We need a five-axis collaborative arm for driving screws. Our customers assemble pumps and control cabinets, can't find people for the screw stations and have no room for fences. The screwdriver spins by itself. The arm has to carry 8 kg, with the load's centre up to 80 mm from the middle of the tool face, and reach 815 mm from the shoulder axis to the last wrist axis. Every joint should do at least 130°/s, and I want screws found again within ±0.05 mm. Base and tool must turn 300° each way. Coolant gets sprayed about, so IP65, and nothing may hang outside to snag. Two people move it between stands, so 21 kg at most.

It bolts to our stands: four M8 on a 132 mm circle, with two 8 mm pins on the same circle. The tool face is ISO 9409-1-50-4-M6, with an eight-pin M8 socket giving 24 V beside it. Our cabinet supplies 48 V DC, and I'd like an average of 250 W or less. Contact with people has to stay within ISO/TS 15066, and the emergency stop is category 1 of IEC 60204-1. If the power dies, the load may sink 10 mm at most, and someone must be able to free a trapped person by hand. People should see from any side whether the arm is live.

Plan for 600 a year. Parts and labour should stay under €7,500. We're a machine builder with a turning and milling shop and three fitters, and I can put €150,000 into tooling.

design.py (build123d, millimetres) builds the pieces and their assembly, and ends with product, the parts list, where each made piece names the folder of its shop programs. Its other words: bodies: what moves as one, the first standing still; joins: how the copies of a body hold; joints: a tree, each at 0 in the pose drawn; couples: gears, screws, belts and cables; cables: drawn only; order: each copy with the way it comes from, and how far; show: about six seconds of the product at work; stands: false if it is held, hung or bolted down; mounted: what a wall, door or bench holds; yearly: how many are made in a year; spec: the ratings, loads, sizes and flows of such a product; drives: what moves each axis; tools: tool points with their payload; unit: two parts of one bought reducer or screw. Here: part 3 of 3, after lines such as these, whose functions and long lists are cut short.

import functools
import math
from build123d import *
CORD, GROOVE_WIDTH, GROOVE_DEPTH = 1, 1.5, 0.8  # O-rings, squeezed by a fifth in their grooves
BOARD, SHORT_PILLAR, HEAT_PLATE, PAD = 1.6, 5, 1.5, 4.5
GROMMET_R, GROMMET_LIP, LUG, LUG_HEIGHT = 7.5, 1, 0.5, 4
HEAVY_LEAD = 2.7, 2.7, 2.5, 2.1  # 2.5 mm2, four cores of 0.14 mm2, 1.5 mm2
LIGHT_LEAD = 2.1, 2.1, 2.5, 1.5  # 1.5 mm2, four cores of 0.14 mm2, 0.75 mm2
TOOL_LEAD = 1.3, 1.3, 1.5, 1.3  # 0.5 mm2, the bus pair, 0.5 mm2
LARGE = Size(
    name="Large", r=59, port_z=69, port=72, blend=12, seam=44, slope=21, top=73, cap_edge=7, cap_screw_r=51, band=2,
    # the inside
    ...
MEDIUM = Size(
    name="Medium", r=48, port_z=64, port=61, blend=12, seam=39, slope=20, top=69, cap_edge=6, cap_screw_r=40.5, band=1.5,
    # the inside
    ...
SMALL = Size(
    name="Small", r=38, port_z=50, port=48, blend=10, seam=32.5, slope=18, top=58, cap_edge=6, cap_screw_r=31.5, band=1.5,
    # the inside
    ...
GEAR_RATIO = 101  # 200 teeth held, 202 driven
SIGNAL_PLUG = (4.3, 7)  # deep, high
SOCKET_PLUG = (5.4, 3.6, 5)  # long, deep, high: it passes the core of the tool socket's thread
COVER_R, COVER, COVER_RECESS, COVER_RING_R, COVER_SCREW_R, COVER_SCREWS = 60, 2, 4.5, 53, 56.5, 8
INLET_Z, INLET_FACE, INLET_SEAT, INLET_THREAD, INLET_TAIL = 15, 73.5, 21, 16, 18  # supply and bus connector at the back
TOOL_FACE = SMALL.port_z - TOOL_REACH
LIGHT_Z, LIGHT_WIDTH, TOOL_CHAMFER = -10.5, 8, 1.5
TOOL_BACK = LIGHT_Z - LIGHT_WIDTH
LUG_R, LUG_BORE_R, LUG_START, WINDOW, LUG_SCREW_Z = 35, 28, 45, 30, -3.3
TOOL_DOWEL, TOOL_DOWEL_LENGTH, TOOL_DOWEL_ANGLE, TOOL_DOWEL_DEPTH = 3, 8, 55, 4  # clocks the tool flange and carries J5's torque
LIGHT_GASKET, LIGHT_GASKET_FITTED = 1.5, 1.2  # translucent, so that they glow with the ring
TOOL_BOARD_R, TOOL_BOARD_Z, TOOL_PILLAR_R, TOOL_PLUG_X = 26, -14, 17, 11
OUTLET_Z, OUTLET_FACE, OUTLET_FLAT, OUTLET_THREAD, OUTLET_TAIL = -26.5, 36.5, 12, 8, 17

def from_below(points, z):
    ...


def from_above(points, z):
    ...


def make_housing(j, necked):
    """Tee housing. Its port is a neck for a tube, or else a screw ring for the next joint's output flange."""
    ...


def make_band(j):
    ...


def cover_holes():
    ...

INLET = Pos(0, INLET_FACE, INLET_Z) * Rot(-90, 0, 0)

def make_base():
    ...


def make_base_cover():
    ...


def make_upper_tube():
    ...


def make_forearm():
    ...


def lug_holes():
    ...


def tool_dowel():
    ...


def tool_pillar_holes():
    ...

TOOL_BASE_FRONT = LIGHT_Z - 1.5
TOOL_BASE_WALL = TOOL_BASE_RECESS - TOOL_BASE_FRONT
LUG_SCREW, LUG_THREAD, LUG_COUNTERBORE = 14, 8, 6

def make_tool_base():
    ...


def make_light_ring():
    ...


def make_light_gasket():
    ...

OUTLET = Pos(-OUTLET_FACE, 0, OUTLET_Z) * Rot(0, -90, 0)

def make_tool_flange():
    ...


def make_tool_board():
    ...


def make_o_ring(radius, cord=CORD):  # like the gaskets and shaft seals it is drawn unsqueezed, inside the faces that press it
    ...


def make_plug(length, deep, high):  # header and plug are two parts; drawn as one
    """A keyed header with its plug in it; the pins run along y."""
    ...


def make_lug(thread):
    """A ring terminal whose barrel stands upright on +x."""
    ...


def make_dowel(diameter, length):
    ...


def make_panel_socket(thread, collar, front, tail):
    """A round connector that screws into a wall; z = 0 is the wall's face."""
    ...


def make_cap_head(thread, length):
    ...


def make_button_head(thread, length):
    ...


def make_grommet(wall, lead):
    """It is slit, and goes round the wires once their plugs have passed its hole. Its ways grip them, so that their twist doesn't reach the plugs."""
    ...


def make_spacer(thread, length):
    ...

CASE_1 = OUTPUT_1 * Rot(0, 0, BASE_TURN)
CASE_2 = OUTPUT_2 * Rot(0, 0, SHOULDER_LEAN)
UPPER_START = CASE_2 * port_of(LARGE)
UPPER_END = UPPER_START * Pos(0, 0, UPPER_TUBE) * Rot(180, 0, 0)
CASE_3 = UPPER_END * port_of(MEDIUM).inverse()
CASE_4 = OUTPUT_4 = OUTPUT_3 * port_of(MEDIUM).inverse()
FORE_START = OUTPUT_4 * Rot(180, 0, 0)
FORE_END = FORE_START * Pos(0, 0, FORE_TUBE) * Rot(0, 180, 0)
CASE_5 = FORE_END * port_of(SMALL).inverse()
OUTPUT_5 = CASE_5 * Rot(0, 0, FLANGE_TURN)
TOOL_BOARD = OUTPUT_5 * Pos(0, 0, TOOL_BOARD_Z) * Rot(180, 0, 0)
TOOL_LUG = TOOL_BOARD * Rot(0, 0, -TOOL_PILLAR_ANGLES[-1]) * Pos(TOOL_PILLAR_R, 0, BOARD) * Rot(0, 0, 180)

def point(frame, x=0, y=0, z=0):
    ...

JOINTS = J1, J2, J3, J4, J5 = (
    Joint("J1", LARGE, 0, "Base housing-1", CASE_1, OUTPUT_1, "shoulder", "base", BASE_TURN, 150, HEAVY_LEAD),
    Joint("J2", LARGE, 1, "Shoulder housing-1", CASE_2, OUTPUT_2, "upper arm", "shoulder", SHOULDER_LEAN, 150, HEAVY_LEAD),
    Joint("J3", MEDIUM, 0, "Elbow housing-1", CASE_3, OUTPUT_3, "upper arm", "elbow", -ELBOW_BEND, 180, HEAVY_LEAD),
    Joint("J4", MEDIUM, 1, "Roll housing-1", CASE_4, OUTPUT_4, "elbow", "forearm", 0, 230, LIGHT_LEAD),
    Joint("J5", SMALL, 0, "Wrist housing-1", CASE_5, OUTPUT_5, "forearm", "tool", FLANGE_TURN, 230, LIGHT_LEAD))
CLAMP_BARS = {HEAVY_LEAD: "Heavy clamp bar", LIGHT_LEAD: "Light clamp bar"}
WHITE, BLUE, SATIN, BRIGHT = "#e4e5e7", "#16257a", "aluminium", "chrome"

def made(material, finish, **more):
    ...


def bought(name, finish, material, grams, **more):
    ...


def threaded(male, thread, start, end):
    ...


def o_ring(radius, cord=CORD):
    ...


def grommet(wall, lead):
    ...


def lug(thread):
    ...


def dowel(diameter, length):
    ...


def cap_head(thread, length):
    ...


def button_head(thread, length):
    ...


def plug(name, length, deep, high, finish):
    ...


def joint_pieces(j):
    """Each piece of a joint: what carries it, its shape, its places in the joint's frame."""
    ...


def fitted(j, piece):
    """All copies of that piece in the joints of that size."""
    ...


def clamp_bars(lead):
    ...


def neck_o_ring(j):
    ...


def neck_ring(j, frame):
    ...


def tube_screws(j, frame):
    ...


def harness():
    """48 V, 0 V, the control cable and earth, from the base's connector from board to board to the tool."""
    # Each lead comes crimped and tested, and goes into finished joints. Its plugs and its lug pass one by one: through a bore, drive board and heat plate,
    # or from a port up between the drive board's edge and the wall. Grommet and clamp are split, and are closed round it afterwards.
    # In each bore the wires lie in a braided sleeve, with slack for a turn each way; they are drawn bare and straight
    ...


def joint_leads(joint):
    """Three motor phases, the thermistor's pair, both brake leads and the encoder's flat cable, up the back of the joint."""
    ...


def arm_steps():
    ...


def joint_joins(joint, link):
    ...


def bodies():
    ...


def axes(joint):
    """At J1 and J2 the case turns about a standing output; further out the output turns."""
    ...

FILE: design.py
def piece_list():
    # The foundry delivers the castings heat-treated to T6
    casting, tube = made("aluminium A356", f"{WHITE} paint"), made("aluminium 6061-T6", SATIN)
    pieces = {
        "Base": made("aluminium 6061-T6", BRIGHT), "Base cover": made("aluminium 5052-H32", SATIN), "Cover screw": button_head(3, 8)[1], "Cover O-ring": o_ring(COVER_RING_R)[1],
        "Base socket": bought("panel connector M16, 48 V 20 A, four signal pins, earth pin bonded to its shell, potted leads, IP67", "nickel", "brass", 40,
                              threads=[threaded(True, INLET_THREAD, [0, 0, 0], [0, 0, -0.7 * INLET_THREAD])]),
        **{joint.housing[:-2]: casting for joint in JOINTS}, "Upper tube": tube, "Forearm": tube, **{bar: made("PA12", "black plastic") for bar in CLAMP_BARS.values()},
        "Tool base": made("aluminium 6061-T6", BRIGHT), "Light ring": made("PC", "#8fd0ff plastic"), "Tool flange": made("aluminium 6061-T6", BRIGHT),
        "Tool board": made("FR4", "green plastic"), "Tool plug": plug("six ways, 2 A", 8, *SIGNAL_PLUG, "white plastic")[1],
        "Socket plug": plug("six ways at 1.27 mm, 1 A", *SOCKET_PLUG, "white plastic")[1], "Tool dowel": dowel(TOOL_DOWEL, TOOL_DOWEL_LENGTH)[1], "Tool earth lug": lug(2)[1],
        "Light gasket": made("silicone", "#8fd0ff plastic"), "Tool grommet": grommet(TOOL_BASE_WALL, TOOL_LEAD)[1],
        "Tool spacer": bought("spacer 2.2 x 4 x 2", "white plastic", "PA6", 0.1), "Tool board screw": cap_head(2, 8)[1], "Tool screw": cap_head(3, LUG_SCREW)[1],
        "Tool socket": bought("panel socket M8, eight pins, with 100 mm leads, IP67", "nickel", "brass", 6, threads=[threaded(True, OUTLET_THREAD, [0, 0, 0], [0, 0, -0.7 * OUTLET_THREAD])])}
    for j in (LARGE, MEDIUM, SMALL):
        pieces |= {f"{j.name} {piece}": row[3] for piece, row in joint_pieces(j).items()}
        pieces |= {f"{j.name} band": made("rubber NBR", f"{BLUE} plastic"), f"{j.name} tube screw": {"bought": f"ISO10642 M{j.bolt}x{j.neck_screw}"},
                   f"{j.name} neck O-ring": neck_o_ring(j)[1]}
    return {name: what if "bought" in what else {"folder": name.lower().replace(" ", "_"), **what} for name, what in pieces.items()}


if __name__ == "__main__":
    tool_spacer = make_spacer(2, TOOL_BASE_FRONT - TOOL_BOARD_Z)
    assembly = Compound(children=[
        Pos() * make_base(),  # Base-1
        Pos(0, 0, COVER_RECESS - COVER) * make_base_cover(),  # Base cover-1
        Pos(0, 0, COVER_RECESS + GROOVE_DEPTH / 2) * make_o_ring(COVER_RING_R),  # Cover O-ring-1
        *[place * make_button_head(3, 8) for place in from_below(cover_holes(), COVER_RECESS - COVER)],  # Cover screw
        INLET * make_panel_socket(INLET_THREAD, INLET_SEAT - 1, 14, INLET_TAIL),  # Base socket-1
        CASE_1 * make_housing(LARGE, necked=False),  # Base housing-1
        CASE_2 * make_housing(LARGE, necked=True),  # Shoulder housing-1
        UPPER_START * make_upper_tube(),  # Upper tube-1
        CASE_3 * make_housing(MEDIUM, necked=True),  # Elbow housing-1
        CASE_4 * make_housing(MEDIUM, necked=False),  # Roll housing-1
        FORE_START * make_forearm(),  # Forearm-1
        CASE_5 * make_housing(SMALL, necked=True),  # Wrist housing-1
        UPPER_START * make_band(LARGE),  # Large band-1
        UPPER_END * make_band(MEDIUM),  # Medium band-1
        FORE_END * make_band(SMALL),  # Small band-1
        neck_ring(LARGE, UPPER_START),  # Large neck O-ring-1
        neck_ring(MEDIUM, UPPER_END),  # Medium neck O-ring-1
        neck_ring(SMALL, FORE_END),  # Small neck O-ring-1
        *tube_screws(LARGE, UPPER_START),  # Large tube screw
        *tube_screws(MEDIUM, UPPER_END),  # Medium tube screw
        *tube_screws(SMALL, FORE_END),  # Small tube screw
        OUTPUT_5 * make_tool_base(),  # Tool base-1
        OUTPUT_5 * Pos(0, 0, TOOL_BASE_FRONT) * Rot(0, 0, 180) * make_grommet(TOOL_BASE_WALL, TOOL_LEAD),  # Tool grommet-1
        OUTPUT_5 * make_light_ring(),  # Light ring-1
        *[OUTPUT_5 * Pos(0, 0, z - (LIGHT_GASKET - LIGHT_GASKET_FITTED) / 2) * make_light_gasket() for z in (LIGHT_Z - LIGHT_GASKET_FITTED, TOOL_BACK)],  # Light gasket
        OUTPUT_5 * make_tool_flange(),  # Tool flange-1
        *[OUTPUT_5 * place * make_cap_head(3, LUG_SCREW) for place in from_above(lug_holes(), LUG_SCREW_Z)],  # Tool screw
        TOOL_BOARD * make_tool_board(),  # Tool board-1
        TOOL_BOARD * Pos(TOOL_PLUG_X, 0, BOARD) * make_plug(8, *SIGNAL_PLUG),  # Tool plug-1
        TOOL_BOARD * Pos(-TOOL_PLUG_X, 0, BOARD) * make_plug(*SOCKET_PLUG),  # Socket plug-1
        TOOL_LUG * make_lug(2),  # Tool earth lug-1
        OUTPUT_5 * Pos(*tool_dowel()[0], LIGHT_Z + TOOL_DOWEL_DEPTH - TOOL_DOWEL_LENGTH) * make_dowel(TOOL_DOWEL, TOOL_DOWEL_LENGTH),  # Tool dowel-1
        *[OUTPUT_5 * place * tool_spacer for place in from_above(tool_pillar_holes(), TOOL_BOARD_Z)],  # Tool spacer
        *[OUTPUT_5 * place * Pos(0, 0, lift) * make_cap_head(2, 8) for place, lift in zip(from_below(tool_pillar_holes(), TOOL_BOARD_Z - BOARD), (0, 0, LUG))],  # Tool board screw
        OUTPUT_5 * OUTLET * make_panel_socket(OUTLET_THREAD, OUTLET_FLAT - 1, 7, OUTLET_TAIL),  # Tool socket-1
        *clamp_bars(HEAVY_LEAD),  # Heavy clamp bar
        *clamp_bars(LIGHT_LEAD),  # Light clamp bar
        *fitted(LARGE, "cap"),  # Large cap
        *fitted(LARGE, "cap gasket"),  # Large cap gasket
        *fitted(LARGE, "cap washer"),  # Large cap washer
        *fitted(LARGE, "cap screw"),  # Large cap screw
        *fitted(LARGE, "front cap pillar"),  # Large front cap pillar
        *fitted(LARGE, "back cap pillar"),  # Large back cap pillar
        *fitted(LARGE, "seam ring"),  # Large seam ring
        *fitted(LARGE, "slide ring"),  # Large slide ring
        *fitted(LARGE, "slide O-ring"),  # Large slide O-ring
        *fitted(LARGE, "seam screw"),  # Large seam screw
        *fitted(LARGE, "seam key"),  # Large seam key
        *fitted(LARGE, "face O-ring"),  # Large face O-ring

        *fitted(LARGE, "output flange"),  # Large output flange
        *fitted(LARGE, "output shaft"),  # Large output shaft
        *fitted(LARGE, "nose seal"),  # Large nose seal
        *fitted(LARGE, "spline screw"),  # Large spline screw
        *fitted(LARGE, "spline O-ring"),  # Large spline O-ring
        *fitted(LARGE, "circular spline"),  # Large circular spline
        *fitted(LARGE, "roller inner ring"),  # Large roller inner ring
        *fitted(LARGE, "roller outer ring"),  # Large roller outer ring
        *fitted(LARGE, "flexspline"),  # Large flexspline
        *fitted(LARGE, "brim O-ring"),  # Large brim O-ring
        *fitted(LARGE, "gear screw"),  # Large gear screw
        *fitted(LARGE, "wave generator"),  # Large wave generator
        *fitted(LARGE, "circlip"),  # Large circlip
        *fitted(LARGE, "bearing circlip"),  # Large bearing circlip
        *fitted(LARGE, "rotor shaft"),  # Large rotor shaft
        *fitted(LARGE, "magnet rotor"),  # Large magnet rotor
        *fitted(LARGE, "stator"),  # Large stator
        *fitted(LARGE, "motor housing"),  # Large motor housing
        *fitted(LARGE, "motor seal"),  # Large motor seal
        *fitted(LARGE, "bearing inner ring"),  # Large bearing inner ring
        *fitted(LARGE, "bearing outer ring"),  # Large bearing outer ring
        *fitted(LARGE, "wave spring"),  # Large wave spring
        *fitted(LARGE, "bearing plate"),  # Large bearing plate
        *fitted(LARGE, "plate screw"),  # Large plate screw
        *fitted(LARGE, "brake"),  # Large brake
        *fitted(LARGE, "brake disc"),  # Large brake disc
        *fitted(LARGE, "brake screw"),  # Large brake screw
        *fitted(LARGE, "motor encoder ring"),  # Large motor encoder ring
        *fitted(LARGE, "ring set screw"),  # Large ring set screw
        *fitted(LARGE, "output encoder ring"),  # Large output encoder ring
        *fitted(LARGE, "long pillar"),  # Large long pillar
        *fitted(LARGE, "reading board"),  # Large reading board
        *fitted(LARGE, "encoder carrier"),  # Large encoder carrier
        *fitted(LARGE, "shaft bearing inner ring"),  # Large shaft bearing inner ring
        *fitted(LARGE, "shaft bearing outer ring"),  # Large shaft bearing outer ring
        *fitted(LARGE, "board pillar"),  # Large board pillar
        *fitted(LARGE, "short pillar"),  # Large short pillar
        *fitted(LARGE, "drive board"),  # Large drive board
        *fitted(LARGE, "link plug"),  # Large link plug
        *fitted(LARGE, "control plug"),  # Large control plug
        *fitted(LARGE, "motor plug"),  # Large motor plug
        *fitted(LARGE, "brake plug"),  # Large brake plug
        *fitted(LARGE, "encoder plug"),  # Large encoder plug
        *fitted(LARGE, "thermal pad"),  # Large thermal pad
        *fitted(LARGE, "heat plate"),  # Large heat plate
        *fitted(LARGE, "grommet"),  # Large grommet
        *fitted(LARGE, "earth lug"),  # Large earth lug
        *fitted(LARGE, "heat plate screw"),  # Large heat plate screw
        *fitted(LARGE, "clamp nut"),  # Large clamp nut
        *fitted(LARGE, "cable clamp"),  # Large cable clamp
        *fitted(LARGE, "clamp screw"),  # Large clamp screw
        *fitted(LARGE, "bar screw"),  # Large bar screw
        *fitted(MEDIUM, "cap"),  # Medium cap
        *fitted(MEDIUM, "cap gasket"),  # Medium cap gasket
        *fitted(MEDIUM, "cap washer"),  # Medium cap washer
        *fitted(MEDIUM, "cap screw"),  # Medium cap screw
        *fitted(MEDIUM, "front cap pillar"),  # Medium front cap pillar
        *fitted(MEDIUM, "back cap pillar"),  # Medium back cap pillar
        *fitted(MEDIUM, "seam ring"),  # Medium seam ring
        *fitted(MEDIUM, "slide ring"),  # Medium slide ring
        *fitted(MEDIUM, "slide O-ring"),  # Medium slide O-ring
        *fitted(MEDIUM, "seam screw"),  # Medium seam screw
        *fitted(MEDIUM, "seam key"),  # Medium seam key
        *fitted(MEDIUM, "face O-ring"),  # Medium face O-ring
        *fitted(MEDIUM, "output flange"),  # Medium output flange
        *fitted(MEDIUM, "output shaft"),  # Medium output shaft
        *fitted(MEDIUM, "nose seal"),  # Medium nose seal
        *fitted(MEDIUM, "spline screw"),  # Medium spline screw
        *fitted(MEDIUM, "spline O-ring"),  # Medium spline O-ring
        *fitted(MEDIUM, "circular spline"),  # Medium circular spline
        *fitted(MEDIUM, "roller inner ring"),  # Medium roller inner ring
        *fitted(MEDIUM, "roller outer ring"),  # Medium roller outer ring
        *fitted(MEDIUM, "flexspline"),  # Medium flexspline
        *fitted(MEDIUM, "brim O-ring"),  # Medium brim O-ring
        *fitted(MEDIUM, "gear screw"),  # Medium gear screw
        *fitted(MEDIUM, "wave generator"),  # Medium wave generator
        *fitted(MEDIUM, "circlip"),  # Medium circlip
        *fitted(MEDIUM, "bearing circlip"),  # Medium bearing circlip
        *fitted(MEDIUM, "rotor shaft"),  # Medium rotor shaft
        *fitted(MEDIUM, "magnet rotor"),  # Medium magnet rotor
        *fitted(MEDIUM, "stator"),  # Medium stator
        *fitted(MEDIUM, "motor housing"),  # Medium motor housing
        *fitted(MEDIUM, "motor seal"),  # Medium motor seal
        *fitted(MEDIUM, "bearing inner ring"),  # Medium bearing inner ring
        *fitted(MEDIUM, "bearing outer ring"),  # Medium bearing outer ring
        *fitted(MEDIUM, "wave spring"),  # Medium wave spring
        *fitted(MEDIUM, "bearing plate"),  # Medium bearing plate
        *fitted(MEDIUM, "plate screw"),  # Medium plate screw
        *fitted(MEDIUM, "brake"),  # Medium brake
        *fitted(MEDIUM, "brake disc"),  # Medium brake disc
        *fitted(MEDIUM, "brake screw"),  # Medium brake screw
        *fitted(MEDIUM, "motor encoder ring"),  # Medium motor encoder ring
        *fitted(MEDIUM, "ring set screw"),  # Medium ring set screw
        *fitted(MEDIUM, "output encoder ring"),  # Medium output encoder ring
        *fitted(MEDIUM, "long pillar"),  # Medium long pillar
        *fitted(MEDIUM, "reading board"),  # Medium reading board
        *fitted(MEDIUM, "encoder carrier"),  # Medium encoder carrier
        *fitted(MEDIUM, "shaft bearing inner ring"),  # Medium shaft bearing inner ring
        *fitted(MEDIUM, "shaft bearing outer ring"),  # Medium shaft bearing outer ring
        *fitted(MEDIUM, "board pillar"),  # Medium board pillar
        *fitted(MEDIUM, "short pillar"),  # Medium short pillar
        *fitted(MEDIUM, "drive board"),  # Medium drive board
        *fitted(MEDIUM, "link plug"),  # Medium link plug
        *fitted(MEDIUM, "control plug"),  # Medium control plug
        *fitted(MEDIUM, "motor plug"),  # Medium motor plug
        *fitted(MEDIUM, "brake plug"),  # Medium brake plug
        *fitted(MEDIUM, "encoder plug"),  # Medium encoder plug
        *fitted(MEDIUM, "thermal pad"),  # Medium thermal pad
        *fitted(MEDIUM, "heat plate"),  # Medium heat plate
        *fitted(MEDIUM, "grommet"),  # Medium grommet
        *fitted(MEDIUM, "earth lug"),  # Medium earth lug
        *fitted(MEDIUM, "heat plate screw"),  # Medium heat plate screw
        *fitted(MEDIUM, "clamp nut"),  # Medium clamp nut
        *fitted(MEDIUM, "cable clamp"),  # Medium cable clamp
        *fitted(MEDIUM, "clamp screw"),  # Medium clamp screw
        *fitted(MEDIUM, "bar screw"),  # Medium bar screw
        *fitted(SMALL, "cap"),  # Small cap
        *fitted(SMALL, "cap gasket"),  # Small cap gasket
        *fitted(SMALL, "cap washer"),  # Small cap washer
        *fitted(SMALL, "cap screw"),  # Small cap screw
        *fitted(SMALL, "front cap pillar"),  # Small front cap pillar
        *fitted(SMALL, "back cap pillar"),  # Small back cap pillar
        *fitted(SMALL, "seam ring"),  # Small seam ring
        *fitted(SMALL, "slide ring"),  # Small slide ring
        *fitted(SMALL, "slide O-ring"),  # Small slide O-ring
        *fitted(SMALL, "seam screw"),  # Small seam screw
        *fitted(SMALL, "seam key"),  # Small seam key
        *fitted(SMALL, "face O-ring"),  # Small face O-ring
        *fitted(SMALL, "output flange"),  # Small output flange
        *fitted(SMALL, "output shaft"),  # Small output shaft
        *fitted(SMALL, "nose seal"),  # Small nose seal
        *fitted(SMALL, "spline screw"),  # Small spline screw
        *fitted(SMALL, "spline O-ring"),  # Small spline O-ring
        *fitted(SMALL, "circular spline"),  # Small circular spline
        *fitted(SMALL, "roller inner ring"),  # Small roller inner ring
        *fitted(SMALL, "roller outer ring"),  # Small roller outer ring
        *fitted(SMALL, "flexspline"),  # Small flexspline
        *fitted(SMALL, "brim O-ring"),  # Small brim O-ring
        *fitted(SMALL, "gear screw"),  # Small gear screw
        *fitted(SMALL, "wave generator"),  # Small wave generator
        *fitted(SMALL, "circlip"),  # Small circlip
        *fitted(SMALL, "bearing circlip"),  # Small bearing circlip
        *fitted(SMALL, "rotor shaft"),  # Small rotor shaft
        *fitted(SMALL, "magnet rotor"),  # Small magnet rotor
        *fitted(SMALL, "stator"),  # Small stator
        *fitted(SMALL, "motor housing"),  # Small motor housing
        *fitted(SMALL, "motor seal"),  # Small motor seal
        *fitted(SMALL, "bearing inner ring"),  # Small bearing inner ring
        *fitted(SMALL, "bearing outer ring"),  # Small bearing outer ring
        *fitted(SMALL, "wave spring"),  # Small wave spring
        *fitted(SMALL, "bearing plate"),  # Small bearing plate
        *fitted(SMALL, "plate screw"),  # Small plate screw
        *fitted(SMALL, "brake"),  # Small brake
        *fitted(SMALL, "brake disc"),  # Small brake disc
        *fitted(SMALL, "brake screw"),  # Small brake screw
        *fitted(SMALL, "motor encoder ring"),  # Small motor encoder ring
        *fitted(SMALL, "ring set screw"),  # Small ring set screw
        *fitted(SMALL, "output encoder ring"),  # Small output encoder ring
        *fitted(SMALL, "long pillar"),  # Small long pillar
        *fitted(SMALL, "reading board"),  # Small reading board
        *fitted(SMALL, "encoder carrier"),  # Small encoder carrier
        *fitted(SMALL, "shaft bearing inner ring"),  # Small shaft bearing inner ring
        *fitted(SMALL, "shaft bearing outer ring"),  # Small shaft bearing outer ring
        *fitted(SMALL, "board pillar"),  # Small board pillar
        *fitted(SMALL, "short pillar"),  # Small short pillar
        *fitted(SMALL, "drive board"),  # Small drive board
        *fitted(SMALL, "link plug"),  # Small link plug
        *fitted(SMALL, "control plug"),  # Small control plug
        *fitted(SMALL, "onward plug"),  # Small onward plug
        *fitted(SMALL, "motor plug"),  # Small motor plug
        *fitted(SMALL, "brake plug"),  # Small brake plug
        *fitted(SMALL, "encoder plug"),  # Small encoder plug
        *fitted(SMALL, "thermal pad"),  # Small thermal pad
        *fitted(SMALL, "heat plate"),  # Small heat plate
        *fitted(SMALL, "grommet"),  # Small grommet
        *fitted(SMALL, "earth lug"),  # Small earth lug
        *fitted(SMALL, "heat plate screw"),  # Small heat plate screw
        *fitted(SMALL, "clamp nut"),  # Small clamp nut
        *fitted(SMALL, "cable clamp"),  # Small cable clamp
        *fitted(SMALL, "clamp screw"),  # Small clamp screw
        *fitted(SMALL, "bar screw"),  # Small bar screw
    ])

product = {
    "name": "Five-axis collaborative screwdriving arm, 8 kg",
    "yearly": 600,
    "pieces": piece_list(),
    "bodies": bodies(),
    "joins": [*[join for joint, link in zip(JOINTS, ("Base-1", J1.housing, J4.housing, "Forearm-1", "Tool base-1")) for join in joint_joins(joint, link)],
              ["Tool plug-1", "Tool board-1", "solder"], ["Socket plug-1", "Tool board-1", "solder"], ["Tool grommet-1", "Tool base-1", "press"], ["Tool dowel-1", "Tool base-1", "press"]],
    "joints": [axis for joint in JOINTS for axis in axes(joint)],
    "couples": [{"follows": joint.body["rotor"], "drive": joint.name, "ratio": -GEAR_RATIO if joint.size is LARGE else GEAR_RATIO,
                 "between": joint.copies("wave generator", "flexspline" if joint.size is LARGE else "circular spline"), "unit": True} for joint in JOINTS],
    "drives": [{"joint": joint.name, "by": joint.copies("stator", "magnet rotor"), "rated": joint.size.rated, "peak": joint.size.peak, "speed": joint.speed, "brake": True}
               for joint in JOINTS],
    "tools": [{"on": "Tool flange-1", "at": point(OUTPUT_5, z=TOOL_FACE), "payload_kg": 8}],
    # Drive rail: 48 V DC, 15 A (30 A peak), from the control cabinet through the base socket; red and black wires carry it from drive board to drive board.
    #   The cabinet isolates it from the mains, earths its 0 V and fuses it at 20 A; the braking resistor lies on the arm's side of the contactor.
    #   Each board fuses its outlet: 15 A after J1 and J2 (2.5 mm2, 20 A plugs), 8 A after J3 and J4 (1.5 mm2, 10 A plug at J5), 1 A after J5 (0.5 mm2, 2 A plugs).
    # Grey control cable: the CAN pair, which ends on the tool board, and two stop lines of 48 V, each with its own safety contact and 1 A fuse in the cabinet.
    #   The lines are tapped ahead of the contactor and meet the drive rail nowhere in the arm, so a motor that generates can't feed them.
    #   Control line, 0.1 A: each drive board makes from it 12 V for its three gate drivers and 3.3 V for its controller, bus and encoder.
    #   Brake line, 0.65 A: it feeds the five brake coils and nothing else.
    # Emergency stop, category 1 of IEC 60204-1: the drives stay alive until the brakes hold. The cabinet's two-channel safety relay has timed contacts.
    #   At 0 s the drives are told over the bus to ramp to rest and hold. At 0.4 s channel 2 opens the brake line, and the brakes close in 30 ms on the standing, driven joints.
    #   At 0.5 s channel 1 opens the control line, so the bridges block and the brakes' transistors open, and channel 2 drops the contactor. A buffer bridges that half second if the mains fails.
    #   Either channel alone takes the torque off and closes every brake, without firmware; if a line breaks, 8 kg at full reach sinks about 5 mm.
    #   With all power off, each brake opens by its hand lever under the cap.
    # Earth: the green wire, from the base socket's shell by a lug on each joint's heat plate to the tool base.
    # Motors: three phases from the board's bridge to its motor plug; 13 A rated and 20 A peak at J1 and J2, 10 and 17 A at J3 and J4, 3 and 5.3 A at J5.
    #   At J1 and J2 the air gap is 53 mm across and 26 long: the rated 1.8 N m ask under 16 kPa of it, which a shut motor gives for long.
    #   At full speed their back EMF is 37 V (29 V at J3), which leaves 8 V for the windings. A thermistor in each winding and one at each bridge limit the current.
    # Brakes: 48 V, 0.125 A, switched by a transistor and chopped to 1.5 W once open; two leads to the brake plug.
    #   A diode and a 32 V Zener clamp in series lie across each coil, so that its current dies fast whichever line opens.
    # Encoders: the reading board sees both rings and counts whole turns; 3.3 V and SPI by a flat cable to the encoder plug.
    # Tool board: from the drive rail 24 V, 0.5 A, two outputs and two inputs by a pigtail to six of the M8 socket's eight pins; it lights the ring.
    "cables": harness() + [lead for joint in JOINTS for lead in joint_leads(joint)],
    "order": arm_steps(),
    "show": [
        {"light": True, "seconds": 0.3},
        {"move": {"J1": -35, "J2": -62, "J3": 0, "J4": 0, "J5": 90}, "seconds": 1.2},
        {"move": {"J2": -76, "J3": -6}, "seconds": 0.5},
        {"move": {"J2": -62, "J3": 0}, "seconds": 0.5},
        {"move": {"J1": 45, "J2": -70, "J3": 25, "J4": -90, "J5": -90}, "seconds": 1.2},
        {"move": {"J2": -82, "J3": 30, "J5": -270}, "seconds": 1},
        {"move": {"J1": 0, "J2": 0, "J3": 0, "J4": 0, "J5": 0}, "seconds": 1.6}],
    "stands": False,
    "mounted": ["Base-1"],
    "spec": {"grams": 18800, "volts": 48, "watts": 250, "ip": 65, "mates": [["Tool flange-1", "PCD 50"], ["Base-1", "PCD 132"]]},
}
